**Kick-off: vineyard robot with arm**

University groups that study steep, terraced vineyards need a field robot that drives along the rows, looks at the vines and handles them. We will build a four-wheeled robot with a jointed arm and a gripper, ten a year. The groups have hand tools and a small workshop. They will add instruments of their own, and must be able to change electronics, drive parts and wheels themselves.

**Getting about**
- Passes a 750 mm gate; at most 1,100 mm long and 1,600 mm high with the arm folded.
- Clears 100 mm stones and drives at 0.8 m/s on the level.
- Works on 20° slopes, up, down and across, and turns round on a terrace little longer than itself.
- Must not run away on such a slope when its power is cut.
- At most 100 kg, so that four people can lift it over a wall.

**Handling**
- 3 kg payload at the arm's tool flange.
- The gripper takes canes, stalks and sample tubes up to 35 mm thick, and up to 1 kg.
- It must grip 200 mm outside the wheels on either side, from 0.6 to 1.1 m above the ground.

**Instruments and power**
- The groups own a stereo camera (175 × 33 × 30 mm), a thermal camera (88 × 60 × 70 mm, 44 mm lens) and a 65 W computer (128 × 128 × 36 mm). The cameras look ahead from at least 1.1 m up.
- 24 V on board, rated at 1,500 W.
- An hour of mixed work on one battery, which one person changes in the row without tools.
- Showers, dust and mud; no hosing down.

An emergency stop must cut wheels and arm but leave the computer running.

We have a general engineering shop for metal and plastics, with welding, finishing and electronics assembly. Regular suppliers cover castings, mouldings, extrusions, gears, rubber and standard parts.

# The design

**What the slope asks of the wheels**

I budget 75 kg: base 50, raised frame 4, tower 11, sensor box 3, arm 6, and the rest for cables and fixings. Adding up the pieces gives an estimate nearer 83 kg, still to be weighed, so I size the drive for 83. On 20° the slope pulls with 83 × 9.81 × sin 20° = 278 N. Soft ground adds perhaps 60 N, so I need about 340 N.

Steered wheels need room to swing round at the end of a row. Driving the two sides against each other turns the robot on the spot, within its own 1.2 m diagonal, and needs no steering joints. The price is scrub. At a friction of 0.6 the tyres resist with 0.6 × 814 N × 0.271 m = 132 N·m. Over the 556 mm track and a 165 mm tyre radius that is 39 N·m a side.

Four motors would do it, but two more gearmotors add 7.8 kg. I use one 280 W gearmotor a side, on the front axle, with a toothed belt to the rear. Each side gives 33 N·m rated and 80 peak. Rated thrust is 2 × 33 / 0.165 = 400 N, and 348°/s gives 1.0 m/s.

The belt is a stock 1,264 mm length, 30 mm wide. With 22-tooth pulleys and a 542 mm wheelbase the way round is 2 × 542 + 176 = 1,260 mm, so the belt slides on slack and a back idler presses it tight. Hubs and pulleys have two keys each. At 80 N·m each key carries 4 kN, some 73 MPa on the aluminium pulley; one key alone would double that.

The 20 mm C45 axles run in two 6004 bearings, 42 mm apart. If one wheel takes the whole robot, 814 N acts 36 mm outside the outer bearing. That bends the axle with 29 N·m, or 37 MPa. Scrubbing sideways adds 0.6 × 814 × 0.165 = 81 N·m, which makes 140 MPa in all. At the 80 N·m peak the belt can pull with 2.9 kN, 30 mm inside the inner bearing: 87 N·m, or 111 MPa, before the gearbox's reaction is added. Fatigue at the axle's shoulders and keyways, and the belt's rating at that pull, must be worked out before release.

**A tub that keeps the belt centres**

A bolted frame with panels would have many joints to seal. I weld a tub from 5052 plate: 4.76 mm side walls, a 3.04 mm floor, and a folded trough across the middle that braces it and holds the power electronics. Welding pulls the walls, so their bearing bores are cut afterwards in one set-up. They set the belt's centres.

The 13 kg battery lies low behind a rear door. Two latches, three thumb screws at its retainer and a handle make the change free of tools. Yellow covers close the ends and top.

**Where arm and cameras stand**

The cameras need height, so something tall is needed anyway. I make it a tower, 310 mm wide, on two slotted uprights, and put the computer there, out of the mud. A 60 m³/h fan carries off the 75 W of computer and network switch with a rise of about 4 K at free flow. The sensor box sits on top; acrylic stops heat radiation, so the thermal lens stands in a hole in the front pane.

The arm stands behind the tower on a raised deck, 600 mm up, which puts its shoulder at 777 mm, inside the working band. The waist axis is 337 mm behind the tower's back. The elbow's far corner sweeps about 307 mm, so the folded arm passes. It can't work straight ahead. The frame is 20 mm slotted profile, and the groups can fix instruments to its open slots.

The waist is 76 mm left of centre, so the right side is the harder one. Gripping 200 mm outside that wheel at 1.1 m height means 611 mm across and 323 up, or 691 mm. Links of 264, 258 and 123 mm, with 30 mm offsets at the elbow, reach up to 648 mm to the flange, and the fingers' middle is 152 mm further: 800 mm. At 0.6 m the upper arm stays level and the forearm dips about 20°, which reaches 756 mm across.

**Torque, joint by joint**

Motors in the foot with belts up the arm would lighten it, but a group could not swap a joint as a unit. I use square servo modules with motor, cycloidal reducer and driver inside. With 3 kg at the flange and the arm stretched level:

- Shoulder: 3 × 9.81 × 0.645 = 19 N·m, plus an estimated 18 for the arm itself: 37 of 44 rated.
- Elbow: 11 plus 7: 18 of 25.
- Wrist pitch: 3.6 plus 1.3: 4.9 of 5.
- Waist: at rest only the slope loads it, 37 × sin 20° = 13 of 44.
- Forearm roll: at most the wrist's 4.9, of 25.
- Tool roll: 5 rated, for loads held close to its axis.

The last two joints use 42 mm modules in place of the 54 mm ones. Large ones would add some 0.4 kg each and about 4 N·m at the shoulder, more than half of what is spare.

The elbow axis is offset 30 mm from both links. The 59 mm high tubes then fold flat with 2 × 30 − 59 = 1 mm between them. Dowels carry torque from link to link, so their holes are reamed on the mill.

In the gripper one pinion drives two racks, opening 44 mm. The servo's 0.7 N·m on a 12 mm radius gives 29 N a finger. With rubber pads at a friction of 0.6 that holds 35 N; 1 kg needs 10.

**Ten a year**

Nothing here earns a mould. Sheets are laser-cut and folded, arm plates laser-cut and reamed, axles and housings turned, rims spun, and gripper and small housings printed. The exception is the link profile, with screw ports in its corners: at 3.2 m a year, one extrusion run lasts for years. Motors, reducers, bearings, belts, tyres and electrics are bought.

**Power, stop and leads**

Wheels at 2 × 14 A, arm at 27 A and electronics at about 4 A make 59 A, or 1,420 W. A 100 A main fuse and 16 mm² leads carry it. Stop button and key cut the contactors of wheels and arm; the computer has its own branch. The same circuit drops relays that short the wheel motors, which brakes them. Friction brakes would hold fully, but add weight on every wheel drive.

The arm's leads run through the link tubes and in loops at the joints. Clips at the foot, waist, shoulder, elbow and hand take their pull.

**Building and mending it**

Tub first, then axle units from outside, belts, gearmotors, electronics, covers, frame, tower, wheels, and last the arm, built from waist to wrist. Bearing housings come off from outside once the axle's inner end screw is out; at the rear the battery tray has to be moved to reach it. The power board's fuses lie under a screwed lid. Tensioning a belt means taking off the rear wheel.

**Check against the brief**

- Size with the arm folded across the deck: width 670 mm over the wheels and at most about 720 over the arm, length 990, height 1,438: met.
- Turning round: it fits in 1.2 m. It takes 39 N·m a side on the level, above the rated 33, and about 62 on a 20° slope, of 80 peak. That is for short turns only; motor heating is to be tested.
- Stones: met, 125 mm under the bearing housings.
- Speed: met, 1.0 m/s. Climbing 20°: met on thrust, 400 N against 340; grip on wet soil to be tested. Driving down, the motors hold back at most 278 N, which is within the same rating.
- Across the slope: the centre of mass is at about 400 mm by budget. The arm with 3 kg shifts it some 60 mm, and it could then stand at 600 mm before the robot tips. To be tested, as is tipping backwards uphill with the arm stretched out behind.
- Power cut on 20°: missed. It creeps at an estimated 4 cm/s, to be tested. It doesn't hold still, so parking on a slope needs a chock. Without one it can creep off a terrace or onto whoever is changing the battery, so before release each gearmotor needs a spring-applied brake after all, strong enough to hold the robot on that slope, and the top cover must rise to make room for it: only 10 mm is free above the motors. The brake has to hold at least 278 × 0.165 / 2 = 23 N·m a side, or 0.3 N·m at the motor, ahead of its 79:1 gear. Its length, and so how far the cover must rise with the rails, frame and tower on it, has still to be worked out.
- Mass: 75 kg budget, 83 estimated, limit 100; to be weighed.
- 3 kg at the flange: met on torque at the other joints, but not shown at the wrist. That has 5 − 3.6 = 1.4 N·m left for its own parts, which I only estimate at 1.3; they must be weighed, and a stronger wrist module fitted if they take more. It also counts only with the load's centre at the flange; one that stands out further overloads it. The waist's single bearing has an estimated static safety of only 1.2 to 1.6 with the arm stretched, to be tested; the sum has to be repeated with weighed parts and jolts, and a larger bearing chosen if it falls short. The robot travels with the arm folded.
- 1 kg in the fingers: met, about 1.3 kg at the wrist's rating. 35 mm: met, 44.
- Reach beside the wheels: met on both sides.
- Camera height: met, 1,249 mm at the lower lens.
- 24 V and 1,500 W: met at rated load. Hard turns draw up to 68 A for the wheels alone, which is briefly more than that.
- Stop with the computer on: met.
- An hour's work: 480 Wh against some 250 W, less what lead-acid loses at that rate; to be tested. Change without tools: met. The battery has to be lifted over the bumper, with only about 10 mm of room between them, so whether one person manages it easily is to be tested.
- Electronics and wheels with hand tools: met. A belt change also means moving the battery tray and sliding the gearmotor off its axle inside the tub; to be tested.
- Showers, dust and mud: seals, glands and louvres are in place; to be tested. The tower's fan still needs a dust filter, the two open 18 mm holes in the tower's back need plugs, and the gaps round the sensor box's panes (0.4 mm) and the thermal lens (0.6 mm) need seals; none of these is in the model yet.

The arm has no brakes either, and sinks slowly when unpowered. Its joint limits are in software only, and the wheels have no suspension. As it sinks, or swings downhill about its waist, the arm can go on squeezing a hand between its links or against the tower after a stop. So the arm misses a safe stop: before release every arm joint but the tool roll needs a power-off brake that can be freed by hand, and a longer module to hold it. How long the modules become, and how foot, forks and links make room for them, has still to be worked out. None of this is in the model yet: it has no brakes on the gearmotors or in the arm, and still shows the lower top cover and the shorter joint modules.

design.py (build123d, millimetres) builds the pieces and their assembly, and ends with product, the parts list, where each made piece names the folder of its shop programs. Its other words: bodies: what moves as one, the first standing still; joins: how the copies of a body hold; joints: a tree, each at 0 in the pose drawn; couples: gears, screws, belts and cables; rolls: how it runs on the floor; cables: drawn only; order: each copy with the way it comes from, and how far; show: about six seconds of the product at work; along: threaded on before the wire is fixed; yearly: how many are made in a year; spec: the ratings, loads, sizes and flows of such a product; drives: what moves each axis; tools: tool points with their payload; tolerances: datums, sizes and fits that matter, by piece. Part 1 of 5:

FILE: design.py
"""Vineyard robot: a four-wheel skid-steer base with a six-axis arm, a gripper, an electronics tower and a sensor box."""

from collections import namedtuple
from math import acos, atan2, cos, degrees, hypot, pi, radians, sin, sqrt, tan

from build123d import *


X, Y, Z = Vector(1, 0, 0), Vector(0, 1, 0), Vector(0, 0, 1)
SIDES = (1, -1)
STANDING = (Align.CENTER, Align.CENTER, Align.MIN)
HANGING = (Align.CENTER, Align.CENTER, Align.MAX)

# ---------------------------------------------------------------- stock and standard sizes
SKIN, PANEL, SHEET, PLATE, SLAB, THICK, HEAVY = 1.9, 2.28, 3.04, 4.76, 6.35, 7.94, 9.53
BEND_R = {SKIN: 2, PANEL: 2.5, SHEET: 4}
PITCH = {2: 0.4, 2.5: 0.45, 3: 0.5, 4: 0.7, 5: 0.8, 6: 1, 8: 1.25}
CLEAR = {2: 2.4, 2.5: 2.9, 3: 3.4, 4: 4.5, 5: 5.5, 6: 6.6, 8: 9}
WIDE = {4: 5.3, 5: 6.2, 8: 10}  # clearance holes between folded or welded pieces
CAP_HEAD = {2: 3.8, 2.5: 4.5, 3: 5.5, 4: 7, 5: 8.5, 6: 10, 8: 13}
BUTTON_HEAD = {3: 5.7, 4: 7.6, 5: 9.5, 6: 10.5, 8: 14}
SUNK_HEAD = 2.24  # ISO 10642, times the thread
CLINCH = {3: (4.2, 6.3, 1.5), 4: (5.4, 7.9, 2), 5: (6.4, 8.7, 2), 6: (8.7, 11, 4)}  # shank, body and height of self-clinching nuts
STANDOFF_D, WASHER = 4.2, (5.3, 10, 1)
PROFILE, SLOT, SLOT_LIP, SLOT_ROOM, SLOT_DEPTH, CORE = 20, 6.2, 1.8, 11, 6.35, 4.2  # 20 mm profile, slot 6
RAIL_BORE = 6.5  # depth of a screw head's seat in the profile
KEY, KEY_SINK, KEY_TOP = 6, 3.5, 12.8  # DIN 6885 on a 20 mm shaft
BUSH_D, LINK_BUSH_D, BEACON_BUSH_D, GLAND_HOLE, WEEP_D = 24, 22, 8, 16.3, 6  # holes of snap bushes, M16 glands and drains
SEAT_FIT, LEAD_IN = 0.016, 0.5  # bearing seats are N7
PIN_PRESS, PIN_SLIP, DOWEL_LENGTH = 0.02, 0.03, 10  # reamed under and over a pin's size
PIN_POSITION, JIG_POSITION = 0.02, 0.04  # the zone in which a dowel hole's axis lies, from the mill and from a jig
EDGE_BREAK = 0.3  # cut edges of pieces too large for the tumbler are brushed to this at the bench, sheets before they are folded
FOAM, FOAM_GAP = 8, 5.6  # foam pads, squeezed by 30%
GASKET, GASKET_GAP = 1.5, 1.25  # flat rubber, squeezed by 17%

# ---------------------------------------------------------------- tub and covers
HALF = 210
INNER = HALF - PLATE
TOP_Z, TOP_Y, NOSE_Y, CHIN_Z, FLOOR_Z, CHIN_ANGLE = 370, 292, 416, 180, 130, 30
KNEE_Z = TOP_Z - (NOSE_Y - TOP_Y)
FLOOR_Y = NOSE_Y - (CHIN_Z - FLOOR_Z) / tan(radians(CHIN_ANGLE))
FLOOR_TOP, TUB_TOP = FLOOR_Z + SHEET, TOP_Z - SKIN
CHIN_LAP, CHIN_SCREWS_X, FLOOR_WEEPS = (5, 29), (-180, -90, 0, 90, 180), (60, 308)  # the floor's lips lie inside the chins
BAY_REAR, BAY_LENGTH, BAY_DEPTH = -107, 296, 155
BAY_FRONT, BAY_FLOOR = BAY_REAR + BAY_LENGTH, TOP_Z - BAY_DEPTH
CLEAT, TOP_CLEAT_LENGTH, SLOPE_CLEAT_LENGTH, SLOPE_CLEAT_AT = 15, 560, 150, 86
CLEAT_X, CLEAT_SCREWS_Y, COVER_SCREW_PITCH, CLEAT_SCREW_PITCH = INNER - CLEAT / 2, (-245, 0, 245), 62, 80
DOOR_HALF, DOOR_GAP, DOOR_FOOT, DOOR_SLOT = 97, 0.8, 209, 4
JAMB_X, JAMB_DOWN, DOOR_SEAL = (93, 117), (12, 166), (9, 3)
HOOK_X, HOOK_TOP, HOOK_DROP, HOOK_WIDTH, HOOK_PLAY, DOOR_LEAN, DOOR_LIFT = 82, 224, 8, 7, 0.5, 6, 180
LATCH_X, LATCH_AT, LATCH_DEPTH, PAWL, PAWL_SQUARE, STRIP_X, STRIP_FILM = 80, 58, 12, (28, 14, 4), 5.6, 153, 0.5
STRIP_OUTLINE = [(-27, -12), (-7, -12), (27, -34), (27, -144), (-5, -166), (-27, -166)]
STOP_AT, KEY_AT, POWER_AT, DISPLAY_AT, DISPLAY = 44, 82, 45, 110, (42, 68, 1.2)
BIG_SWITCH, SMALL_SWITCH, LATCH_D = 22, 16, 19
KEY_RING, KEY_RING_TILT, SPARE_KEY_TILT = (10, 0.8), 35, 15
BEAM_Z, BEAM_NOTCH = (184, 238), 92
BUMPER_D, BUMPER_WALL, BUMPER_Y, BUMPER_Z = 25.4, 1.5, 482.5, 220
BUMPER_STRAIGHT, BUMPER_R, BUMPER_TURN, BUMPER_TAIL = 400, 55, 30, 42
STALK_X, STALK_D, STALK_PAST = 112, 19, 1.5
WINDOW, EDGE_SEAL, SEAL_LIP = (328, 172), (2 * INNER - 1, 8, 1.2), (1.5, 4)
LID, LID_SCREWS = (368, 216), (175, 97)
GLAND_AT, RISERS, TIE_MOUNT_AT = (-150, -235), [(-15, 172), (15, 172)], (6, -60)

# ---------------------------------------------------------------- wheels and their drive
WHEELBASE, TRACK, TYRE_D, TYRE_WIDTH, LUGS, LUG_SWEEP, LUG_WIDTH, LUG_HEIGHT = 542, 556, 330, 114, 14, 25, 12, 13
AXLE_Y, AXLE_Z, WHEEL_MID = WHEELBASE / 2, TYRE_D / 2, TRACK / 2 - HALF
RIM_SEAT, RIM_HALF, RIM_FLANGE, RIM_LIP, RIM_R, VALVE_D = 76.2, 44, 85, 6, 4, 11.5  # 6 inch rim
WHEEL_PCD, RIM_PCD, HUB_D, HUB_PILOT, HUB_BOSS, HUB_FLANGE = 60, 128, 80, 34, 36, 12
AXLE_D, COLLAR_D, WHEEL_BEARING, SEAL, CIRCLIP = 20, 25, (20, 27, 42, 12), (25, 35, 7), (36.5, 44.5, 1.75)  # 6004, DIN 472
HOUSING_D, HOUSING_FLANGE, HOUSING_PCD, SPIGOT, SEAL_GRIP = 52, (80, 10), 68, (50, 22), 0.25
BEARINGS_FROM, HOUSING_BORE = -16, 38  # outer faces of an axle's two bearings
HOUSING_LENGTH = HOUSING_BORE + SEAL[2]
HUB_FROM, HUB_TO = HOUSING_LENGTH + 2, WHEEL_MID + 11
BELT_PITCH, BELT_WIDTH, BELT_BACK, PULLEY_TEETH = 8, 30, 2.2, 22  # HTD 8M
PULLEY_R = PULLEY_TEETH * BELT_PITCH / (2 * pi) - 0.686
GROOVE_R, GROOVE_DEPTH, GROOVE_FLANK, GROOVE_TIP = 2.68, 3.3, 11, 0.9  # ISO 13050 H8M
PULLEY_FACE, PULLEY_FLANGE, PULLEY_SPACER = BELT_WIDTH + 1, 60, 7
BELT_MID = BEARINGS_FROM - PULLEY_SPACER - SKIN - PULLEY_FACE / 2
GEARBOX_FROM, GEARBOX_LENGTH, GEARBOX, GEARBOX_SCREWS = BELT_MID - PULLEY_FACE / 2 - SKIN, 65, (60, 61), 23
GEARBOX_MID = GEARBOX_FROM - GEARBOX_LENGTH / 2
TORQUE_EYE, TORQUE_BUSH, TORQUE_LUG = (-59, 80), (8, 20, 10), (220, 268, 13)  # the eye's place from the axle
HUB_KEY, PULLEY_KEY, DRIVE_KEY = (HUB_FROM + 15, 28), (BELT_MID + 1, 28), (BELT_MID - 30, 90)  # middle and length
END_WASHER = (30, 3)
IDLER_Y, IDLER_D, IDLER_SHOULDER, IDLER_TRAVEL, IDLER_WASHER = -152, 75, 24, (18, -9), 64  # takes up 3 mm more of belt
IDLER_PUSH = 27  # the belt slides onto its pulleys slack, and the idler presses it in so far
IDLER_Z = AXLE_Z + PULLEY_R + BELT_BACK + IDLER_D / 2 - IDLER_PUSH

# ---------------------------------------------------------------- battery and electrics of the base
BATTERY, TRAY_TOP, TRAY_HALF, TRAY_FOOT, TRAY_Y, TONGUE_HALF = (181, 167, 154), 208, 121, 18, (-316, -118), 76
BATTERY_FRONT, SILL_Z = BAY_REAR - SHEET - FOAM_GAP, TRAY_TOP - PANEL
BATTERY_REAR = BATTERY_FRONT - BATTERY[1]
HANDLE, HANDLE_BAR, HANDLE_Z, BATTERY_SOCKET, BATTERY_SOCKET_AT = (114, 38), 14, 95, (36, 16, 40), (68, 45)
STRAP_Y, STRAP_WIDTH, STRAP_FOOT, STRAP_PLAY, PAD, PADS_Z = -195, 40, 21, 1.5, (170, 25, FOAM), (236, 305)
RETAINER, RETAINER_Y, CLAMP_Z, THRUST_PAD = (90, 34, 38), BATTERY_REAR - 20, 25, (25, 8)
MAIN_FUSE, MAIN_FUSE_AT = (70, 26, 24), (106, -270)
POWER_BOARD, POWER_BOARD_Y, POWER_POST, CONTROL_BOARD, CONTROL_BOARD_Z, CONTROL_POST, BOARD, BOARD_EDGE = (180, 120, 1.2), 8, 15, (140, 60, 1.6), 256, 10, 1.6, 5
POWER_PROPS = [(30, -26), (-6, 33), (-37, -42)]  # the fuse holders take a board of 1.5 at most; these posts back it where fuses and plugs are pushed in
DRIVER, DRIVER_AT, BRAKE_RELAY, BRAKE_RELAY_AT, DRIVE_CONTACTOR_Z = (80, 60, 26), (48, 326), (44, 32, 34), (118, 300), 256
CONVERTER, CONVERTER_AT, OUTLETS, OUTLETS_Z = (74, 58, 24), (95, 280), (90, 30, 20), 330
BAY_BUSH, BAY_WEEP = (158, 330), (190, 20)
POWER_PLUGS = {
    "battery plus": (58, -20), "battery minus": (80, -20), "contactor feed": (58, 0), "drive plus": (60, 34), "left drive": (8, 44), "right drive": (8, 22), "arm plus": (14, -6), "arm minus": (-10, -6),
    "auxiliary": (-30, -28), "power button": (-16, -52), "stop": (-51, -52), "drive coils": (-40, 22), "arm coil": (-68, 10), "sense": (-32, -4),
}
FUSE_X, FUSES_Y, FUSE_PEG = 40, (44, 22, -6, -38, -53), 2.4
CONTROL_PLUGS = {"supply": (-52, -23), "left driver": (-32, -23), "computer": (-8, -23), "display": (16, -23), "right driver": (44, -23), "left encoder": (-46, 23), "sense": (0, 23), "right encoder": (46, 23)}

# ---------------------------------------------------------------- rails, raised frame and deck
RAIL_X, RAIL_Y, RAIL_Z = HALF - PROFILE / 2, 276, TOP_Z + PROFILE / 2
RAIL_TOP, RAIL_SCREWS_Y, END_RAIL_SCREW = TOP_Z + PROFILE, (-215, 30, 215), 140
SCUPPER, SCUPPER_X = (14, 2.5), 168  # rain runs off the top cover under the cross rails
CROSS_LENGTH = 2 * RAIL_X - PROFILE
POSTS_Y, FRAME_TOP, CUBE_WALL = (-RAIL_Y, -51), 595, 2.3
FRAME_Y, FRAME_SPAN = sum(POSTS_Y) / 2, POSTS_Y[1] - POSTS_Y[0]
DECK_TOP = FRAME_TOP + PLATE
DECK_SCREWS = [(x, POSTS_Y[0]) for x in (-165, 0, 122)] + [(x, POSTS_Y[1]) for x in (-122, 0, 122, 153)]
SIDE_PANEL_Z, SIDE_PANEL_SCREWS_Z = (RAIL_TOP + 2, 525), (410, 505)
CONTACTOR, CONTACTOR_AT, REGULATOR, REGULATOR_AT = (60, 44, 42), (-178, 497), (56, 56, 40), (-142, 436)
HUB_PLATE, HUB_PLATE_AT, HUB_POST, BUS_HUB = (68, 144), (-86, -183), 25, (44, 56, 32)
HUB_POSTS = [(HUB_PLATE_AT[0] + x, HUB_PLATE_AT[1] + y) for x in (-24, 24) for y in (-62, 33)]
BEAM_SCREW_X, POST_SCREW_Z = 180, 432  # spare fixing points on the frame

# ---------------------------------------------------------------- tower and sensor box
TOWER_Y, UPRIGHT_X, TOWER_HALF, TOWER_FOOT, UPRIGHT_TOP = 114, 95, 155, 395, 1119
TOWER_MID, TOWER_TOP, TOWER_BACK = TOWER_Y + PROFILE, UPRIGHT_TOP + PANEL, TOWER_Y - PANEL
WING_TOP, WING_BELLY, WING_FOOT, BELLY_Z, WING_FOOT_Z = 48, 85, 42, 455, 420
TOWER_LEAN = degrees(atan2(WING_BELLY - WING_TOP, TOWER_TOP - BELLY_Z))
TOWER_SCREWS_Z, CLIP_AT, PORT_AT, PORT_D = (428, 1106), (142, 761), (77, 1018), 18
FRONT_LENGTH, FRONT_FLANGE, FRONT_SCREWS = 660, 26, (-300, 0, 300)
RACK_Z, RACK_SCREWS_Z, RACK_Y, RACK_UNIT_X = (442, 1000), (465, 720, 975), 122, -10
COMPUTER, SUPPLY, SWITCH, RECEIVER = ((128, 128, 36), 655), ((110, 60, 30), 480), ((110, 70, 24), 865), ((80, 56, 22), 955)
FAN, FAN_SCREWS, FAN_BORE, GRILLE, VENTS_AT = (80, 15), 71.5, 76, (92, 9), (-132, 200)  # inlet and outlet in the front panel
WING_TIE_AT = (13, 570)
BEACON, BEACON_AT, BEACON_SCREWS = (84, 66, 24), (35, 682), [(-34, 25), (34, -25)]
GUSSET_FOOT, GUSSET_KNEE, GUSSET_TOP, GUSSET_SCREWS_Z, GUSSET_PORT = (26, 14), (186, 452), 520, (410, 457, 505), (178, 418)
FOOT_SIZE, REMOTE, REMOTE_X = (25, 125, 35), (42, 40, 24), -131
BOX, BOX_Y, BOX_WALL, BOX_R, BOX_SEAM, PANE = (306, 174, 182), 175, 4, 5, 30, 3
BOX_Z = TOWER_TOP + FOOT_SIZE[2]
BOX_FLOOR, BOX_TOP = BOX_Z + BOX_WALL, BOX_Z + BOX[2]
FOOT_SCREW_Y, BOX_CABLE_AT, BOX_CLIP_AT, WHIP_AT, PUCK_AT = 222, (-10, 135), (228, 1180), (-137, 125), (0, 166)
PANE_CLEAT = (10, 110)
STAND, STAND_AT, STAND_WALL, STAND_BACK, SHELVES = (160, 62), (38, 186), 4, 56, (50, 134)
STEREO, THERMAL, THERMAL_X, LENS_D = (175, 33, 30), (88, 60, 70), 22, 44

# ---------------------------------------------------------------- arm
ARM_AT, ARM_YAW, SHOULDER_Z = (-76, -225), 3, 777
UPPER_ARM, FOREARM, OFFSET, WRIST = 264, 258, 30, 123
ELBOW_OPEN, WRIST_DOWN = 4.5, 28
Servo = namedtuple("Servo", "side corner horn_d pcd race gear_d gear_length room post column first_row link_m link_pcd dowel dowel_pcd ring_pin ratio")
LARGE = Servo(54, 5, 46, 38, (25, 41, 8), 42, 24, 49, 21, 20, 24, 4, 16, 4, 18, (5, 12), 502)
SMALL = Servo(42, 4, 35, 28, (20, 31, 5), 32, 20, 35, 16, 15, 18, 3, 13, 3, 14, (4, 8), 304)
LONG, SHORT, TINY = 126, 108, 84
MOTORS = {LONG: (30, 64), SHORT: (30, 47), TINY: (22, 32)}
HORN, CASE_FRONT, RACE_FRONT, CAP, CAP_SPIGOT, ROW_PITCH, PIN_D, PIN_SINK = 5.5, 6, 7.5, 7, 2, 12, 4, 6
IDLER_BEARING, IDLER_GAP, IDLER_COLLAR = (12, 14.9, 21, 5), 0.5, 14.5  # 6801
IDLER_SEAT = IDLER_BEARING[2] + 0.01  # H7: the bearing is tight on the idler and slides into the cap
RACE_CLAMP = 0.15  # the horn's hub ends short of the reducer's output, so that its screws clamp the bearing's inner ring
SHAFT_FLAT = 0.5
RING_PIN_AT, CLOCK_PIN_ANGLE = 5.5, 22.5
MOTOR_NOSE, MOTOR_SHAFT, GEAR_WALL, ENCODER, DRIVE_D, DRIVE_SCREW = (16, 4.5), 4, 5, (16, 5), 32, 13.5
SOCKET_X, SOCKET_BACK, SOCKET_HEIGHT, SOCKET_WINDOW = 7, 17, 9, (15.6, 6.4, 8)
WAIST_Z = SHOULDER_Z - LARGE.side / 2 - SLAB
ARM_BASE_D, ARM_BASE_PCD, ARM_BASE_ANGLES, ARM_BASE_TOP = 170, 150, (20, 90, 160, 200, 340), DECK_TOP + HEAVY
CHEEK_TOP, CHEEK_ROWS, CHEEK_FEET, SHELF_SCREWS_Z = 704, range(2, 8), (-12, 12), (WAIST_Z - 78, WAIST_Z - 90)
SHELF_Z, SHELF_REACH, SHELF_CORNER, ADAPTER, TERMINATOR = (646, 735), 47, 12, (25, 46, 31), (21, 46, 16)
SHOULDER_FORK, ELBOW_FORK, WRIST_FORK = (74, 7), (57.5, 7), (45, 6)  # horn face from the middle, idler's height
TURRET_Y, TURRET_ROWS = (-62, 44), (0, 1, 7)
LINK, LINK_R = (110, 59), 10
LINK_WALL, PORTS, PORT_BOSS = 1.8, (36, 23), 7.4
YOKE_DOWEL, YOKE_DOWELS = 3, (-14, 14)
YOKE_SCREWS, YOKE_WINDOW, SHOULDER_YOKE_AT, ELBOW_YOKE_AT, YOKE_LIP = (-21, -7, 7, 21), (52, 34), 44, 43, (19, 2.4)
SADDLE_BACK, SADDLE_CHEEK, SADDLE_TIP, SADDLE_GAP, SADDLE_WIDTH, SADDLE_ROWS, SADDLE_SCREWS = 38, 6, 25, 3, 48, (1, 4), (16, 10)
SADDLE_ROOT, SADDLE_STEP = 10, (6, 12)  # the cheek is thicker where it bends most
SADDLE_Y = -ELBOW_FORK[0] + LARGE.first_row + ROW_PITCH * sum(SADDLE_ROWS) / 2
UPPER_TUBE = (SHOULDER_YOKE_AT + HEAVY, UPPER_ARM - SADDLE_BACK - PLATE)
FORE_TUBE = (ELBOW_YOKE_AT + HEAVY, 209)
ROLL_AT, LINK_CABLE_X = FORE_TUBE[1] + CASE_FRONT, 40
CHANNEL_WALL, CHANNEL_WIDTH, CHANNEL_TIP, CHANNEL_ROWS, CHANNEL_CLOCK, CHANNEL_PLAY = 5, 44, 20, (1, 3), 22.5, 0.1
WRIST_ROWS, WRIST_SPACER = (3, 4), (22, 40)
WRIST_SPACER_AT = WRIST - SMALL.first_row - ROW_PITCH * sum(WRIST_ROWS) / 2
P_CLIP, BASE_CLIP_AT, TURRET_CLIP_Y = (9, 1, 8, 9), (66, 2), 26  # bore, wall, width and reach of the clips that hold the leads

# ---------------------------------------------------------------- gripper
GRIP, GRIP_NOSE, GRIP_STEP, GRIP_LENGTH, GRIP_WALL, GRIP_BASE, GRIP_SCREWS = (86, 46), (85, 43), 45, 110, 3, 5, (35, 19)
GRIP_SERVO, GRIP_SERVO_X, GRIP_SERVO_SCREWS, BULKHEAD = (46.5, 28.5, 34), -12, [(x, y) for x in (-19, -31) for y in (-10, 10)], (60, 66)
MODULE, PINION_TEETH, PINION_Z, PINION_PCD, BACKLASH = 1, 24, (64, 78), 14, 0.3
PINION_R = MODULE * PINION_TEETH / 2
STROKE = 22
JAW_WIDTH, JAW_HALF, JAW_TAIL, JAW_GAP, JAW_Z, RACK_SPAN = 15.7, 17.5, 14, 1, (82, 104), (67, 79)
RODS_Y, RODS_Z, ROD_D = (JAW_HALF + JAW_GAP) / 2, (88, 98), 5
FINGER, FINGER_FROM, TANG = (19, 16, 76), 114, (12, 12, 50)
FINGER_X = STROKE + FINGER[0] / 2
FINGER_PAD, JAW_BUSH = (14, 70, 1.5), (5.05, 7, 8)
HOLDER, HOLDER_AT, CAMERA, CAMERA_PORT_Z = (30, 11, 36), (27, 47), (7, 20), 70
GRIP_PIN_SLOT = (4.2, 3.2)
GREASE_PORT, GUARD, GUARD_AT = (-21, 73), (22, 18, 3), (-27, 92)


# ================================================================ features that many pieces share
Bore = namedtuple("Bore", "kind at out d depth more")


def frame(at, z, x=None):
    return Plane(origin=at, z_dir=z, x_dir=x).location


def grid(xs, ys, z=0):
    return [(x, y, z) for x in xs for y in ys]


def pair(v):
    return (-v, v)


def ring(pcd, count, z=0, start=0):
    return [(pcd / 2 * cos(radians(a)), pcd / 2 * sin(radians(a)), z) for a in (start + 360 * k / count for k in range(count))]


def plain(d, points, depth, out=Z):
    return [Bore("plain", Vector(p), out, d, depth, None) for p in points]


def reamed(d, points, depth, out=Z):
    return [Bore("ream", Vector(p), out, d, depth, None) for p in points]


def dowelled(d, points, depth, out=Z):
    """Blind holes that grip a dowel; the drill goes a little further than the reamer."""
    return [Bore("dowel", Vector(p), out, d - PIN_PRESS, depth, round(d - 0.2, 1)) for p in points]


def tapped(m, points, depth, out=Z, pitch=None):
    """Blind threads; the tap drill goes two pitches further."""
    return [Bore("tap", Vector(p), out, m, depth, pitch or PITCH[m]) for p in points]


def tapped_through(m, points, depth, out=Z, pitch=None):
    return [Bore("tap through", Vector(p), out, m, depth, pitch or PITCH[m]) for p in points]


def sunk(m, points, depth, out=Z):
    return [Bore("sink", Vector(p), out, CLEAR[m], depth, round(SUNK_HEAD * m + 0.05, 1)) for p in points]


def counterbored(m, points, depth, seat, out=Z):
    return [Bore("seat", Vector(p), out, CLEAR[m], depth, (CAP_HEAD[m] + 0.5, seat)) for p in points]


def drill(holes):
    """Cuts these holes in the piece being built."""
    tools = []
    for h in holes:
        r = h.d / 2
        side = [(r, 0), (r, h.depth), (0, h.depth)]
        if h.kind == "tap":
            core, end = (h.d - h.more) / 2, h.depth + 2 * h.more
            side = [(r, 0), (r, h.depth), (core, h.depth), (core, end), (0, end + 0.6 * core)]
        elif h.kind == "dowel":
            core, end = h.more / 2, h.depth + 0.5
            side = [(r, 0), (r, h.depth), (core, h.depth), (core, end), (0, end + 0.6 * core)]
        elif h.kind == "sink":
            side = [(h.more / 2, 0), (r, h.more / 2 - r), *side[1:]]
        elif h.kind == "seat":
            side = [(h.more[0] / 2, 0), (h.more[0] / 2, h.more[1]), (r, h.more[1]), *side[1:]]
        section = Face(Wire.make_polygon([(u, 0, -w) for u, w in [(0, 0), *side]]))
        tools.append(frame(h.at, h.out) * Solid.revolve(section, 360, Axis.Z))
    with Locations(Pos()):
        add(tools, mode=Mode.SUBTRACT)


def threads(holes):
    return [{"male": False, "d": h.d, "pitch": h.more, "from": list(h.at), "to": list(h.at - h.out * h.depth)} for h in holes if h.kind.startswith("tap")]


def male(d, pitch, z0, z1):
    return [{"male": True, "d": d, "pitch": pitch, "from": [0, 0, z0], "to": [0, 0, z1]}]


def inset(path, by):
    """The path moved to its left."""
    points = [Vector(p) for p in path]
    lefts = [Z.cross((b - a).normalized()) for a, b in zip(points, points[1:])]
    moved = [p + (a + b) * (by / (1 + a.dot(b))) for p, a, b in zip(points, [lefts[0], *lefts], [*lefts, lefts[-1]])]
    return [(p.X, p.Y) for p in moved]


def outline(corners, plane=Plane.XY):
    """A face from corners (u, v) or (u, v, radius)."""
    with BuildSketch(plane) as sketch:
        with BuildLine():
            Polyline(*[c[:2] for c in corners], close=True)
        make_face()
        for c in corners:
            if len(c) > 2 and c[2]:
                fillet(sketch.vertices().sort_by_distance((*c[:2], 0))[0], c[2])
    return sketch.sketch


def band(path, t, plane=Plane.XY, r=None):
    """The section of a bent sheet: one face runs along the path, the metal lies to its left."""
    r, points = r or BEND_R[t], [Vector(p) for p in path]
    left = [(b - a).cross(c - b).Z > 0 for a, b, c in zip(points, points[1:], points[2:])]
    near = [(*p, k) for p, k in zip(path, [0, *(r + t if turn else r for turn in left), 0])]
    far = [(*p, k) for p, k in zip(inset(path, t), [0, *(r if turn else r + t for turn in left), 0])]
    return outline(near + far[::-1], plane)


def brush(sheet, t):
    """Breaks the edges where the cut faces of the sheet being built, t thick, meet its two sides."""
    faces = [(f, f.edges()) for f in sheet.faces()]
    normals = lambda edge: [f.normal_at(edge @ 0.5) for f, rim in faces if edge in rim]
    chamfer([e for e in sheet.edges() if abs(e.length - t) > 0.01 and Vector.dot(*normals(e)) < 0.5], EDGE_BREAK)


def turned(profile):
    """The half section of a round piece, from corners (radius, z)."""
    return outline(profile, Plane.XZ)


def hull(radius, upper, lower):
    """Where the tangents from two corners, both to the right of a round end at the origin, touch it."""
    turns = [atan2(p[1], p[0]) + s * acos(radius / hypot(*p)) for p, s in ((upper, 1), (lower, -1))]
    return [(radius * cos(a), radius * sin(a)) for a in turns]


# ================================================================ standard parts
def make_cap_screw(m, length):
    with BuildPart() as screw:
        r = CAP_HEAD[m] / 2
        revolve(turned([(0, -length), (0.38 * m, -length), (m / 2, 0.12 * m - length), (m / 2, 0), (r, 0), (r, 0.9 * m), (0.9 * r, m), (0, m)]), Axis.Z)
        with BuildSketch(Plane.XY.offset(m)):
            RegularPolygon(0.4 * m, 6, major_radius=False)
        extrude(amount=-0.55 * m, mode=Mode.SUBTRACT)
    return screw.part


def make_button_screw(m, length):
    r, high = BUTTON_HEAD[m] / 2, 0.55 * m
    with BuildPart() as screw:
        with BuildSketch(Plane.XZ):
            with BuildLine():
                Polyline((0.4 * m, high), (0, high), (0, -length), (0.38 * m, -length), (m / 2, 0.12 * m - length), (m / 2, 0), (r, 0), (r, 0.08 * m))
                RadiusArc((r, 0.08 * m), (0.4 * m, high), -1.1 * m)
            make_face()
        revolve(axis=Axis.Z)
        with BuildSketch(Plane.XY.offset(high)):
            RegularPolygon(0.31 * m, 6, major_radius=False)
        extrude(amount=-0.35 * m, mode=Mode.SUBTRACT)
    return screw.part


def make_sunk_screw(m, length):
    r = SUNK_HEAD * m / 2
    with BuildPart() as screw:
        revolve(turned([(0, -length), (0.4 * m, -length), (m / 2, 0.1 * m - length), (m / 2, m / 2 - r), (r, 0), (0, 0)]), Axis.Z)
        with BuildSketch():
            RegularPolygon(0.31 * m, 6, major_radius=False)
        extrude(amount=-0.4 * m, mode=Mode.SUBTRACT)
    return screw.part


def make_tapping_screw(length):
    with BuildPart() as screw:
        revolve(turned([(0, -length), (0.3, -length), (1.45, 2.3 - length), (1.45, 0), (2.75, 0), (2.75, 1.4), (1.8, 2.4), (0, 2.4)]), Axis.Z)
        with BuildSketch(Plane.XY.offset(2.4)):
            Rectangle(2.8, 0.7)
            Rectangle(0.7, 2.8)
        extrude(amount=-1.2, mode=Mode.SUBTRACT)
    return screw.part


def make_thumb_screw(m, length):
    with BuildPart() as screw:
        revolve(turned([(0, -length), (0.38 * m, -length), (m / 2, 0.12 * m - length), (m / 2, 0), (m, 0), (m, 1.5 * m), (2 * m, 1.5 * m), (2 * m, 2.3 * m, 0.8), (0, 2.3 * m)]), Axis.Z)
    return screw.part


def make_wheel_bolt():
    with BuildPart() as bolt:
        with BuildSketch():
            RegularPolygon(6.5, 6, major_radius=False)
        extrude(amount=5.3)
        Cylinder(4, 16, align=HANGING)
    return bolt.part


def make_nut(m, flats, high):
    with BuildPart() as nut:
        with BuildSketch():
            RegularPolygon(flats / 2, 6, major_radius=False)
            Circle(m / 2, mode=Mode.SUBTRACT)
        extrude(amount=high)
    return nut.part


def make_lock_nut(m, flats, high, top):
    with BuildPart() as nut:
        add(make_nut(m, flats, high))
        revolve(turned([(m / 2, high), (0.47 * flats, high), (0.47 * flats, top - 0.9), (0.4 * flats, top), (m / 2, top)]), Axis.Z)
    return nut.part


def make_sleeve(bore, d, length):
    """Bearing rings, seals, inserts and stand-offs, standing on z = 0."""
    with BuildPart() as sleeve:
        Cylinder(d / 2, length, align=STANDING)
        Cylinder(bore / 2, length, align=STANDING, mode=Mode.SUBTRACT)
    return sleeve.part


def make_insert():
    with BuildPart() as insert:
        Cylinder(3, 8, align=HANGING)
        Cylinder(2.5, 8, align=HANGING, mode=Mode.SUBTRACT)
    return insert.part


def make_pin(d, length):
    with BuildPart() as pin:
        Cylinder(d / 2, length, align=STANDING)
        chamfer(pin.edges().filter_by(GeomType.CIRCLE), 0.1 * d)
    return pin.part


def make_clinch_nut(m):
    shank, body, high = CLINCH[m]
    with BuildPart() as nut:
        revolve(turned([(m / 2, -0.9), (shank / 2, -0.9), (shank / 2, 0), (body / 2, 0), (body / 2, high), (m / 2, high)]), Axis.Z)
    return nut.part


SLOT_NUT_THREAD = tapped_through(5, [(0, 0, -0.2)], 5.2)


def make_slot_nut():
    """z = 0 is the profile's face; the slot runs along x. Its spring ball bears on the slot's floor and keeps it where it is put."""
    half = [(2.95, -0.2), (2.95, -SLOT_LIP), (5.2, -SLOT_LIP), (5.2, -3.2), (3.1, -5.4)]
    with BuildPart() as nut:
        extrude(outline(half + [(-u, v) for u, v in half[::-1]], Plane.YZ), 7, both=True)
        with Locations((4.8, 0, 1.5 - SLOT_DEPTH)):
            Sphere(1.5)
        drill(SLOT_NUT_THREAD)
    return nut.part


def make_corner_cube():
    """Three-way connector: its screws go toward -x, -y and -z, and are put in from the other side."""
    with BuildPart() as cube:
        Box(PROFILE, PROFILE, PROFILE)
        for way in (X, Y, Z):
            drill([Bore("seat", way * PROFILE / 2, way, CLEAR[5], PROFILE, (10.5, PROFILE - CUBE_WALL))])
    return cube.part


def make_key(length):
    with BuildPart() as key:
        with BuildSketch():
            SlotOverall(length, KEY)
        extrude(amount=KEY)
    return key.part


def make_cable_bush(d, length=6):
    r = d / 2
    with BuildPart() as bush:
        revolve(turned([(r - 1, 1.5), (r + 1.5, 1.5), (r + 1.5, 0), (r, 0), (r, -length), (r - 1, -length)]), Axis.Z)
    return bush.part


def make_gland():
    with BuildPart() as gland:
        revolve(turned([(0, -8), (8, -8), (8, 0), (7.6, 0), (7.6, 5.5), (10.6, 5.5), (10.6, 20), (7.6, 25), (0, 25)]), Axis.Z)
        with BuildSketch():
            RegularPolygon(9.5, 6, major_radius=False)
        extrude(amount=3.5)
        drill(plain(10, [(0, 0, 25)], 33))
    return gland.part


CLIP_THREAD = tapped(4, [(0, 0, 0)], 7, -Z)


def make_cable_clip():
    with BuildPart() as clip:
        Box(10, 18, 11, align=STANDING)
        drill(CLIP_THREAD)
    return clip.part


def make_tie_mount():
    with BuildPart() as mount:
        Box(15, 15, 2, align=STANDING)
        Box(8, 8, 4.5, align=STANDING)
        with Locations((0, 0, 2)):
            Box(8, 4, 1.3, align=STANDING, mode=Mode.SUBTRACT)
    return mount.part


def unit_threads(size):
    """The two M4 threads in the back of a boxed electrical unit."""
    return tapped(4, grid(pair(size[0] / 2 - 10), [0]), 8, -Z)


def make_unit(size, fins=0, fan=0, screwed=True):
    """A boxed electrical unit that stands on its back."""
    with BuildPart() as unit:
        with BuildSketch():
            RectangleRounded(*size[:2], 3)
        extrude(amount=size[2])
        if fins:
            with Locations((0, 0, size[2])), GridLocations(size[0] / (fins + 1), 0, fins, 1):
                Box(3, size[1], 5, align=HANGING, mode=Mode.SUBTRACT)
        if fan:
            with BuildSketch(Plane.XY.offset(size[2])):
                Circle(fan / 2)
                Circle(fan / 5, mode=Mode.SUBTRACT)
                with PolarLocations(0, 3):
                    Rectangle(fan, 3, mode=Mode.SUBTRACT)
            extrude(amount=-6, mode=Mode.SUBTRACT)
        if screwed:
            drill(unit_threads(size))
    return unit.part


# ================================================================ tub
REAR = Pos()
FRONT = Rot(0, 0, 180)
SLOPE = frame((0, -TOP_Y, TOP_Z), (0, -1, 1), X)  # the rear cover's sloping face; -y runs down it
COVER_PATH = [(-TOP_Y, TOP_Z), (-NOSE_Y, KNEE_Z), (-NOSE_Y, CHIN_Z), (-FLOOR_Y, FLOOR_Z)]
DOOR_PATH = [*COVER_PATH[:2], (-NOSE_Y, DOOR_FOOT)]
CHIN = frame((0, -FLOOR_Y, FLOOR_Z), (-Z).rotate(Axis.X, -CHIN_ANGLE), X)  # the rear cover's chin; y runs up it from its edge
LIP_DEPTH = SKIN + GASKET_GAP


def on_slope(x, down, up=0):
    return (SLOPE * Pos(x, -down, up)).position


SLOPE_OUT = (on_slope(0, 0, 1) - on_slope(0, 0)).normalized()
CLEAT_SPOTS = [on_slope(0, SLOPE_CLEAT_AT + d, -SKIN - CLEAT / 2) for d in pair(CLEAT_SCREW_PITCH / 2)]
WALL_TOP_SCREWS = plain(CLEAR[5], grid(CLEAT_SCREWS_Y, [TUB_TOP - CLEAT / 2], PLATE), PLATE)
WALL_SLOPE_SCREWS = plain(CLEAR[5], [(s * p.Y, p.Z, PLATE) for s in SIDES for p in CLEAT_SPOTS], PLATE)
WALL_NUTS = plain(CLINCH[6][0], [(y + u, AXLE_Z + v, PLATE) for y in pair(AXLE_Y) for u, v, _ in ring(HOUSING_PCD, 4, start=45)], PLATE)
WALL_BORES = reamed(SPIGOT[0], grid(pair(AXLE_Y), [AXLE_Z], PLATE), PLATE)  # they centre the bearing housings, and so set the belt's centres
SIDE_WALL_HOLES = WALL_TOP_SCREWS + WALL_SLOPE_SCREWS + WALL_NUTS


def make_side_wall(brushed=True):
    under = SKIN / tan(radians(CHIN_ANGLE))
    half = inset([(0, TOP_Z), *COVER_PATH[:3], (under - FLOOR_Y, FLOOR_Z - SKIN), (0, FLOOR_Z - SKIN)], SKIN)[1:-1]
    with BuildPart() as wall:
        extrude(outline([(y, z, 3) for y, z in half] + [(-y, z, 3) for y, z in half[::-1]]), PLATE, Z)
        if brushed:
            brush(wall, PLATE)
        with BuildSketch():
            with Locations((IDLER_Y, IDLER_Z + sum(IDLER_TRAVEL) / 2)):
                SlotCenterToCenter(IDLER_TRAVEL[0] - IDLER_TRAVEL[1], CLEAR[8], rotation=90)  # the belt is tensioned here
        extrude(amount=PLATE, mode=Mode.SUBTRACT)
        drill(SIDE_WALL_HOLES + WALL_BORES)
    return wall.part


def board_corners(size):
    return grid(pair(size[0] / 2 - BOARD_EDGE), pair(size[1] / 2 - BOARD_EDGE))


POWER_SPOTS = board_corners(POWER_BOARD) + [(*p, 0) for p in POWER_PROPS]


def carried(place, holes):
    """These holes, given in a frame of their own, in the frame round it."""
    return [h._replace(at=(place * Pos(h.at)).position, out=(place * Pos(h.out)).position - place.position) for h in holes]


TRAY_FEET = grid(pair(TRAY_HALF + TRAY_FOOT - 8), (TRAY_Y[0] + 20, TRAY_Y[1] - 20))
FLOOR_TRAY_SCREWS = plain(WIDE[5], [(x, y, FLOOR_Z) for x, y, _ in TRAY_FEET], SHEET, -Z)
LIP_ROOT, LIP_TIP = FLOOR_Y - LIP_DEPTH / sin(radians(CHIN_ANGLE)), (CHIN * Pos(0, CHIN_LAP[1], -LIP_DEPTH)).position
FLOOR_PATH = [(LIP_TIP.Y, LIP_TIP.Z), (-LIP_ROOT, FLOOR_Z), (LIP_ROOT, FLOOR_Z), (-LIP_TIP.Y, LIP_TIP.Z)]
CHIN_SPOTS = grid(CHIN_SCREWS_X, [sum(CHIN_LAP) / 2])
FLOOR_NUTS = [h for end in (REAR, FRONT) for h in carried(end * CHIN * Pos(0, 0, -LIP_DEPTH - SHEET), plain(CLINCH[4][0], CHIN_SPOTS, SHEET, -Z))]


def make_floor():
    with BuildPart() as floor:
        extrude(band(FLOOR_PATH, SHEET, Plane.YZ), INNER, both=True)
        drill(FLOOR_TRAY_SCREWS + FLOOR_NUTS + plain(WEEP_D, grid(pair(FLOOR_WEEPS[0]), pair(FLOOR_WEEPS[1]), FLOOR_TOP), SHEET))
    return floor.part


def make_chin_gasket():
    with BuildPart() as gasket:
        with Locations((0, sum(CHIN_LAP) / 2)):
            Box(2 * INNER - 1, CHIN_LAP[1] - CHIN_LAP[0], GASKET, align=STANDING)
        drill(plain(WIDE[4], CHIN_SPOTS, GASKET, -Z))
    return gasket.part


BAY_PATH = [(BAY_REAR - SHEET, TUB_TOP), (BAY_REAR - SHEET, BAY_FLOOR - SHEET), (BAY_FRONT + SHEET, BAY_FLOOR - SHEET), (BAY_FRONT + SHEET, TUB_TOP)]
DRIVER_PLACES = [frame((s * DRIVER_AT[0], BAY_FRONT + SHEET, DRIVER_AT[1]), Y, X) for s in SIDES]
CONVERTER_PLACES = [frame((s * CONVERTER_AT[0], BAY_REAR, CONVERTER_AT[1]), Y, X) for s in SIDES]
OUTLETS_PLACE = frame((0, BAY_REAR, OUTLETS_Z), Y, X)
BRAKE_RELAY_PLACES = [frame((s * BRAKE_RELAY_AT[0], BAY_FRONT + SHEET, BRAKE_RELAY_AT[1]), Y, X) for s in SIDES]
DRIVE_CONTACTOR_PLACE = frame((0, BAY_FRONT, DRIVE_CONTACTOR_Z), -Y, X)


def behind(places, size, t):
    """Holes through a sheet t thick for the screws of boxed units that stand on it."""
    return [plain(CLEAR[4], [(p * Pos(h.at - Z * t)).position], t, -Plane(p).z_dir)[0] for p in places for h in unit_threads(size)]


BAY_FRONT_SCREWS = behind(DRIVER_PLACES, DRIVER, SHEET) + behind(BRAKE_RELAY_PLACES, BRAKE_RELAY, SHEET) + behind([DRIVE_CONTACTOR_PLACE], CONTACTOR, SHEET)
BAY_REAR_SCREWS = behind(CONVERTER_PLACES, CONVERTER, SHEET) + behind([OUTLETS_PLACE], OUTLETS, SHEET)
BAY_POSTS = plain(STANDOFF_D, [(x, BAY_FRONT, CONTROL_BOARD_Z + z) for x, z, _ in board_corners(CONTROL_BOARD)], SHEET, -Y)
BAY_FLOOR_POSTS = plain(STANDOFF_D, [(x, POWER_BOARD_Y + y, BAY_FLOOR - SHEET) for x, y, _ in POWER_SPOTS], SHEET, -Z)
BAY_BUSHES = [h for y, out in ((BAY_FRONT, -Y), (BAY_REAR, Y)) for h in plain(BUSH_D, grid(pair(BAY_BUSH[0]), [y], BAY_BUSH[1]), SHEET, out)]
BAY_WEEPS = plain(WEEP_D, grid(pair(BAY_WEEP[0]), (BAY_REAR + BAY_WEEP[1], BAY_FRONT - BAY_WEEP[1]), BAY_FLOOR), SHEET)


def make_payload_bay():
    with BuildPart() as bay:
        extrude(band(BAY_PATH, SHEET, Plane.YZ), INNER, both=True)
        with Locations(*grid(pair(INNER), [0], TUB_TOP)):
            Box(2 * CLEAT + 2, 4 * BAY_LENGTH, 2 * CLEAT + 2, mode=Mode.SUBTRACT)
        drill(BAY_FRONT_SCREWS + BAY_REAR_SCREWS + BAY_POSTS + BAY_FLOOR_POSTS + BAY_BUSHES + BAY_WEEPS)
    return bay.part


TORQUE_PIN = (AXLE_Y + TORQUE_EYE[0], AXLE_Z + TORQUE_EYE[1])
LUG_HOLES = tapped_through(8, [(*TORQUE_PIN, HEAVY)], HEAVY)


def make_torque_lug():
    """It is welded to the bay's front wall, just above the fold."""
    (low, high, rim), (y, z), wall = TORQUE_LUG, TORQUE_PIN, BAY_FRONT + SHEET
    with BuildPart() as lug:
        extrude(outline([(wall, low), (y + rim, z - rim, 8), (y + rim, z + rim, 8), (wall, high)]), HEAVY, Z)
        drill(LUG_HOLES)
    return lug.part


BEAM_HOLES = tapped_through(8, grid(pair(STALK_X), [BUMPER_Z], HEAVY), HEAVY)


def make_bumper_beam():
    half = [(INNER, BEAM_Z[0]), (INNER, BEAM_Z[1]), (BEAM_NOTCH, BEAM_Z[1], 3), (BEAM_NOTCH, SILL_Z, 3)]
    with BuildPart() as beam:
        extrude(outline(half + [(-c[0], *c[1:]) for c in half[::-1]]), HEAVY, Z)
        drill(BEAM_HOLES)
    return beam.part


TOP_CLEAT_HOLES = tapped_through(5, grid([RAIL_X - CLEAT_X], RAIL_SCREWS_Y, CLEAT / 2), CLEAT) + tapped_through(5, grid([CLEAT / 2], CLEAT_SCREWS_Y), CLEAT, X)
SLOPE_CLEAT_HOLES = tapped_through(4, grid([0], (-COVER_SCREW_PITCH, 0, COVER_SCREW_PITCH), CLEAT / 2), CLEAT) + tapped_through(5, grid([CLEAT / 2], pair(CLEAT_SCREW_PITCH / 2)), CLEAT, X)


def make_top_cleat():
    with BuildPart() as cleat:
        Box(CLEAT, TOP_CLEAT_LENGTH, CLEAT)
        drill(TOP_CLEAT_HOLES)
    return cleat.part


def make_slope_cleat():
    with BuildPart() as cleat:
        Box(CLEAT, SLOPE_CLEAT_LENGTH, CLEAT)
        drill(SLOPE_CLEAT_HOLES)
    return cleat.part


# ================================================================ covers, panel and bumpers
COVER_SCREWS = plain(WIDE[4], [on_slope(s * CLEAT_X, SLOPE_CLEAT_AT + k * COVER_SCREW_PITCH) for s in SIDES for k in (-1, 0, 1)], SKIN, SLOPE_OUT)
CHIN_SCREWS = carried(CHIN, plain(WIDE[4], CHIN_SPOTS, SKIN))
COVER_HOLES = COVER_SCREWS + CHIN_SCREWS + plain(WIDE[8], [(x, -NOSE_Y, BUMPER_Z) for x in pair(STALK_X)], SKIN, -Y)
SWITCH_SPOTS = {"Stop button": (-STRIP_X, STOP_AT, BIG_SWITCH), "Key switch": (-STRIP_X, KEY_AT, SMALL_SWITCH), "Power button": (STRIP_X, POWER_AT, SMALL_SWITCH)}
PANEL_HOLES = [plain(d + 0.3, [on_slope(x, down)], SKIN, SLOPE_OUT)[0] for x, down, d in [*SWITCH_SPOTS.values(), (STRIP_X, DISPLAY_AT, 10)]]


def make_front_cover(brushed=True):
    with BuildPart() as cover:
        extrude(band(COVER_PATH, SKIN, Plane.YZ), HALF, both=True)
        if brushed:
            brush(cover, SKIN)
        drill(COVER_HOLES)
    return cover.part


def make_rear_cover(brushed=True):
    with BuildPart() as cover:
        extrude(band(COVER_PATH, SKIN, Plane.YZ), HALF, both=True)
        with Locations((0, -NOSE_Y, DOOR_FOOT - DOOR_SLOT)):
            Box(2 * (DOOR_HALF + DOOR_GAP), NOSE_Y, TOP_Z, align=STANDING, mode=Mode.SUBTRACT)
        if brushed:
            brush(cover, SKIN)
        drill(COVER_HOLES + PANEL_HOLES)
    return cover.part


def make_battery_door():
    with BuildPart() as door:
        extrude(band(DOOR_PATH, SKIN, Plane.YZ), DOOR_HALF, both=True)
        drill(plain(LATCH_D + 0.3, [on_slope(x, LATCH_AT) for x in pair(LATCH_X)], SKIN, SLOPE_OUT))
    return door.part

JAMB_LENGTH, JAMB_WIDTH = JAMB_DOWN[1] - JAMB_DOWN[0], JAMB_X[1] - JAMB_X[0]


def make_jamb_strip(width):
    """The jamb, and the spacer that holds it off the cover: the door's seal lies in the rebate between them."""
    with BuildPart() as strip:
        with BuildSketch():
            RectangleRounded(width, JAMB_LENGTH, 2)
        extrude(amount=SKIN)
    return strip.part


def make_door_jamb():
    return make_jamb_strip(JAMB_WIDTH)


def make_jamb_spacer():
    return make_jamb_strip(JAMB_WIDTH - DOOR_SEAL[0])


def make_door_seal():
    with BuildPart() as seal:
        Box(DOOR_SEAL[0], JAMB_LENGTH, DOOR_SEAL[1], align=STANDING)
    return seal.part


def make_door_hook():
    """It is welded inside the door's foot, stands on the sill and drops behind the bumper beam."""
    door, behind_beam = SKIN - NOSE_Y, SKIN + HEAVY + HOOK_PLAY - NOSE_Y
    back, tip = behind_beam + HOOK_WIDTH, SILL_Z - HOOK_DROP
    corners = [(door, DOOR_FOOT + 1), (door + 3, SILL_Z), (behind_beam, SILL_Z), (behind_beam, tip + 4), (behind_beam + 2, tip), (back, tip, 2), (back, HOOK_TOP - 8, 5), (door, HOOK_TOP)]
    with BuildPart() as hook:
        extrude(outline(corners), PLATE, Z)
    return hook.part


def make_control_strip(side):
    with BuildPart() as strip:
        extrude(outline([(side * x, y, 2) for x, y in STRIP_OUTLINE]), STRIP_FILM, Z)
        drill([plain(h.d, [(0, (SLOPE.inverse() * Pos(h.at)).position.Y, STRIP_FILM)], STRIP_FILM)[0] for h in PANEL_HOLES if h.at.X * side > 0])
    return strip.part


def make_stop_button():
    r = BIG_SWITCH / 2
    with BuildPart() as button:
        revolve(turned([(0, -34), (r - 1, -34), (r - 1, -12), (r, -12), (r, 0), (14, 0), (14, 3), (9, 4), (9, 11), (15, 12), (15, 21, 4), (0, 23)]), Axis.Z)
    return button.part


def make_key_switch():
    r = SMALL_SWITCH / 2
    with BuildPart() as switch:
        revolve(turned([(0, -28), (r - 1, -28), (r - 1, -12), (r, -12), (r, 0), (10.5, 0), (10.5, 2), (8, 4), (0, 4)]), Axis.Z)
        with BuildSketch(Plane.YZ):
            with Locations((0, 7)):
                Rectangle(7, 10)
            with Locations((0, 19)):
                Circle(10)
            with Locations((0, 24)):
                Circle(2.5, mode=Mode.SUBTRACT)
        extrude(amount=1, both=True)
        hung = Pos(0, 0, 22) * Rot(KEY_RING_TILT, 0, 0)
        with Locations(hung * Pos(0, -KEY_RING[0])):
            Torus(*KEY_RING)
        with BuildSketch(Plane(Pos((hung * Pos(0, -2 * KEY_RING[0])).position) * Rot(SPARE_KEY_TILT, 0, 0))):
            with Locations((0, -4)):
                Circle(8)
            with Locations((0, -20)):
                Rectangle(6, 22)
        extrude(amount=1, both=True)  # the spare key is drawn fast to its ring
    return switch.part


def make_power_button():
    r = SMALL_SWITCH / 2
    with BuildPart() as button:
        revolve(turned([(0, -28), (r - 1, -28), (r - 1, -12), (r, -12), (r, 0), (11, 0), (11, 1), (9, 2.5), (7, 2.5), (7, 1.5), (6.5, 1.5), (6.5, 2.5), (0, 2.5)]), Axis.Z)
    return button.part


def make_status_display():
    with BuildPart() as display:
        with BuildSketch():
            RectangleRounded(*DISPLAY[:2], 2)
        extrude(amount=DISPLAY[2])
        with BuildSketch(Plane.XY.offset(DISPLAY[2])):
            with Locations((-12, 0)), GridLocations(0, 13, 1, 5):
                RectangleRounded(10, 9, 1)
        extrude(amount=0.6)
    return display.part


def make_latch_housing():
    r = LATCH_D / 2
    with BuildPart() as housing:
        revolve(turned([(4.05, -LATCH_DEPTH), (r, -LATCH_DEPTH), (r, 0), (14, 0), (14, 4), (4.05, 4)]), Axis.Z)
    return housing.part


PAWL_THREAD = tapped(4, [(0, 0, -LATCH_DEPTH - PAWL[2])], 9, -Z)


def make_latch_knob():
    """Its square turns the pawl, whose tip runs under the jamb and draws the door down onto its seal."""
    with BuildPart() as knob:
        revolve(turned([(0, -LATCH_DEPTH), (4, -LATCH_DEPTH), (4, 4), (12, 4), (12, 20, 3), (0, 20)]), Axis.Z)
        with Locations((0, 0, -LATCH_DEPTH)):
            Box(PAWL_SQUARE - 0.05, PAWL_SQUARE - 0.05, PAWL[2], align=HANGING)
        with BuildSketch(Plane.XY.offset(5)):
            with Locations((0, -6)):
                SlotOverall(40, 11, rotation=90)
        extrude(amount=11)
        drill(PAWL_THREAD)
    return knob.part


def make_latch_pawl():
    with BuildPart() as pawl:
        with BuildSketch(Plane.XY.offset(-LATCH_DEPTH)):
            SlotCenterPoint((PAWL[0] / 2 - 3, 0), (0, 0), PAWL[1])
            Rectangle(PAWL_SQUARE, PAWL_SQUARE, mode=Mode.SUBTRACT)
        extrude(amount=-PAWL[2])
        with Locations((PAWL[0] - 5, 0, -LATCH_DEPTH)):
            Cylinder(4, LATCH_DEPTH - 3 * SKIN, align=STANDING)
    return pawl.part


BUMPER_HOLES = plain(STALK_D + 0.05, grid(pair(STALK_X), [BUMPER_D / 2]), BUMPER_D / 2, Y) + plain(14, grid(pair(STALK_X), [-BUMPER_D / 2]), BUMPER_D / 2, -Y)
BUMPER_WAY = Vector(cos(radians(BUMPER_TURN)), sin(radians(BUMPER_TURN)))
BUMPER_CORNER = Vector(BUMPER_STRAIGHT / 2 + BUMPER_R * tan(radians(BUMPER_TURN / 2)), 0)
BUMPER_END = BUMPER_CORNER + BUMPER_WAY * (BUMPER_CORNER.X - BUMPER_STRAIGHT / 2 + BUMPER_TAIL)


def make_bumper():
    with BuildPart() as bumper:
        with BuildLine() as path:
            FilletPolyline((-BUMPER_END.X, BUMPER_END.Y), -BUMPER_CORNER, BUMPER_CORNER, BUMPER_END, radius=BUMPER_R)
        with BuildSketch(Plane(origin=BUMPER_END, z_dir=BUMPER_WAY)):
            Circle(BUMPER_D / 2)
            Circle(BUMPER_D / 2 - BUMPER_WALL, mode=Mode.SUBTRACT)
        sweep(path=path.wire())
        drill(BUMPER_HOLES)
    return bumper.part


STALK_LENGTH = BUMPER_Y - NOSE_Y + STALK_PAST


def make_bumper_stalk():
    with BuildPart() as stalk:
        Cylinder(STALK_D / 2, STALK_LENGTH, align=STANDING)
        drill(plain(CLEAR[8], [(0, 0, STALK_LENGTH)], STALK_LENGTH))
    return stalk.part


def make_tube_plug():
    """Its thin ribs fold back in the tube."""
    r, bore = BUMPER_D / 2, BUMPER_D / 2 - BUMPER_WALL
    with BuildPart() as plug:
        revolve(turned([(0, 1.5), (bore - 2.4, 1.5), (bore - 2.4, -12), (bore - 1.2, -12), (bore - 1.2, 0), (r, 0), (r, 3, 2), (0, 3)]), Axis.Z)
        for z in (-4, -7, -10):
            revolve(turned([(bore - 2, z), (bore + 0.25, z), (bore + 0.25, z + 0.7), (bore - 2, z + 0.7)]), Axis.Z)
    return plug.part


TOP_RAIL_NUTS = plain(CLINCH[5][0], grid(pair(END_RAIL_SCREW), pair(RAIL_Y)), SKIN, -Z)
LID_SPOTS = grid([LID_SCREWS[0] * k / 3 for k in (-3, -1, 1, 3)], pair(LID_SCREWS[1])) + grid(pair(LID_SCREWS[0]), [0])
TOP_LID_NUTS = plain(CLINCH[4][0], LID_SPOTS, SKIN, -Z)
TOP_GLANDS = plain(GLAND_HOLE, [(*p, SKIN) for p in (GLAND_AT, *RISERS)], SKIN)
TOP_HUB_POSTS = plain(STANDOFF_D, [(*p, 0) for p in HUB_POSTS], SKIN, -Z)
TOP_COVER_HOLES = [
    *TOP_RAIL_NUTS,
    *TOP_LID_NUTS,
    *TOP_HUB_POSTS,
    *plain(WIDE[5], grid(pair(RAIL_X), RAIL_SCREWS_Y, SKIN), SKIN),
    *TOP_GLANDS,
]


def make_top_cover(brushed=True):
    with BuildPart() as cover:
        with BuildSketch():
            Rectangle(2 * HALF, 2 * (TOP_Y - SKIN))
            RectangleRounded(*WINDOW, 10, mode=Mode.SUBTRACT)
        extrude(amount=SKIN)
        if brushed:
            brush(cover, SKIN)
        drill(TOP_COVER_HOLES)
    return cover.part


def make_edge_seal():
    """It is stuck under the top cover's edge, at y = 0; the end cover bends its lip down."""
    heel, tip = SEAL_LIP
    with BuildPart() as seal:
        extrude(band([(tip, heel - tip), (heel, 0), (-EDGE_SEAL[1], 0)], EDGE_SEAL[2], Plane.YZ, 1), EDGE_SEAL[0] / 2, both=True)
    return seal.part


LID_HOLES = plain(CLEAR[4], [(x, y, SHEET) for x, y, _ in LID_SPOTS], SHEET)


def make_bay_lid(brushed=True):
    with BuildPart() as lid:
        with BuildSketch():
            RectangleRounded(*LID, 3)
        extrude(amount=SHEET)
        if brushed:
            brush(lid, SHEET)
        drill(LID_HOLES)
    return lid.part


def make_lid_gasket():
    with BuildPart() as gasket:
        with BuildSketch():
            RectangleRounded(*LID, 3)
            RectangleRounded(*WINDOW, 10, mode=Mode.SUBTRACT)
        extrude(amount=GASKET)
        drill(plain(WIDE[4], LID_SPOTS, GASKET, -Z))
    return gasket.part


# ================================================================ wheels; z runs outward from the side wall's face
HOUSING_HOLES = plain(CLEAR[6], ring(HOUSING_PCD, 4, HOUSING_FLANGE[1], 45), HOUSING_FLANGE[1])  # housing and axle come off from outside
HOUSING_SEAT, SPIGOT_R, CIRCLIP_GROOVE = (WHEEL_BEARING[2] - SEAT_FIT) / 2, SPIGOT[0] / 2 - 0.025, CIRCLIP[2] + 0.1
HOUSING_PROFILE = [
    (HOUSING_SEAT + LEAD_IN, -SPIGOT[1]), (SPIGOT_R - 1, -SPIGOT[1]), (SPIGOT_R, 1 - SPIGOT[1]), (SPIGOT_R, 0), (HOUSING_FLANGE[0] / 2, 0), (HOUSING_FLANGE[0] / 2, HOUSING_FLANGE[1]),
    (HOUSING_D / 2 + 2, HOUSING_FLANGE[1]), (HOUSING_D / 2, HOUSING_FLANGE[1] + 2), (HOUSING_D / 2, HOUSING_LENGTH - 2), (HOUSING_D / 2 - 2, HOUSING_LENGTH), (SEAL[1] / 2 + LEAD_IN, HOUSING_LENGTH),
    (SEAL[1] / 2, HOUSING_LENGTH - LEAD_IN), (SEAL[1] / 2, HOUSING_BORE), (HOUSING_SEAT, HOUSING_BORE), (HOUSING_SEAT, LEAD_IN - SPIGOT[1]),
]


def make_bearing_housing():
    """Its spigot reaches through the wall, so that the inner bearing stands close to the belt."""
    with BuildPart() as housing:
        revolve(turned(HOUSING_PROFILE), Axis.Z)
        with Locations((0, 0, BEARINGS_FROM)):
            Cylinder(CIRCLIP[1] / 2, CIRCLIP_GROOVE, align=HANGING, mode=Mode.SUBTRACT)
        drill(HOUSING_HOLES)
    return housing.part


def make_circlip():
    with BuildPart() as clip:
        with BuildSketch():
            Circle(CIRCLIP[1] / 2)
            Circle(CIRCLIP[0] / 2, mode=Mode.SUBTRACT)
            Rectangle(CIRCLIP[1], 10, align=(Align.MIN, Align.CENTER), mode=Mode.SUBTRACT)
        extrude(amount=-CIRCLIP[2])
    return clip.part


SPACER_LENGTH = HOUSING_BORE - BEARINGS_FROM - 2 * WHEEL_BEARING[3]


def spacer_profile(length):
    return [(AXLE_D / 2 + 0.25, 0), (COLLAR_D / 2, 0), (COLLAR_D / 2, length), (AXLE_D / 2 + 0.25, length)]
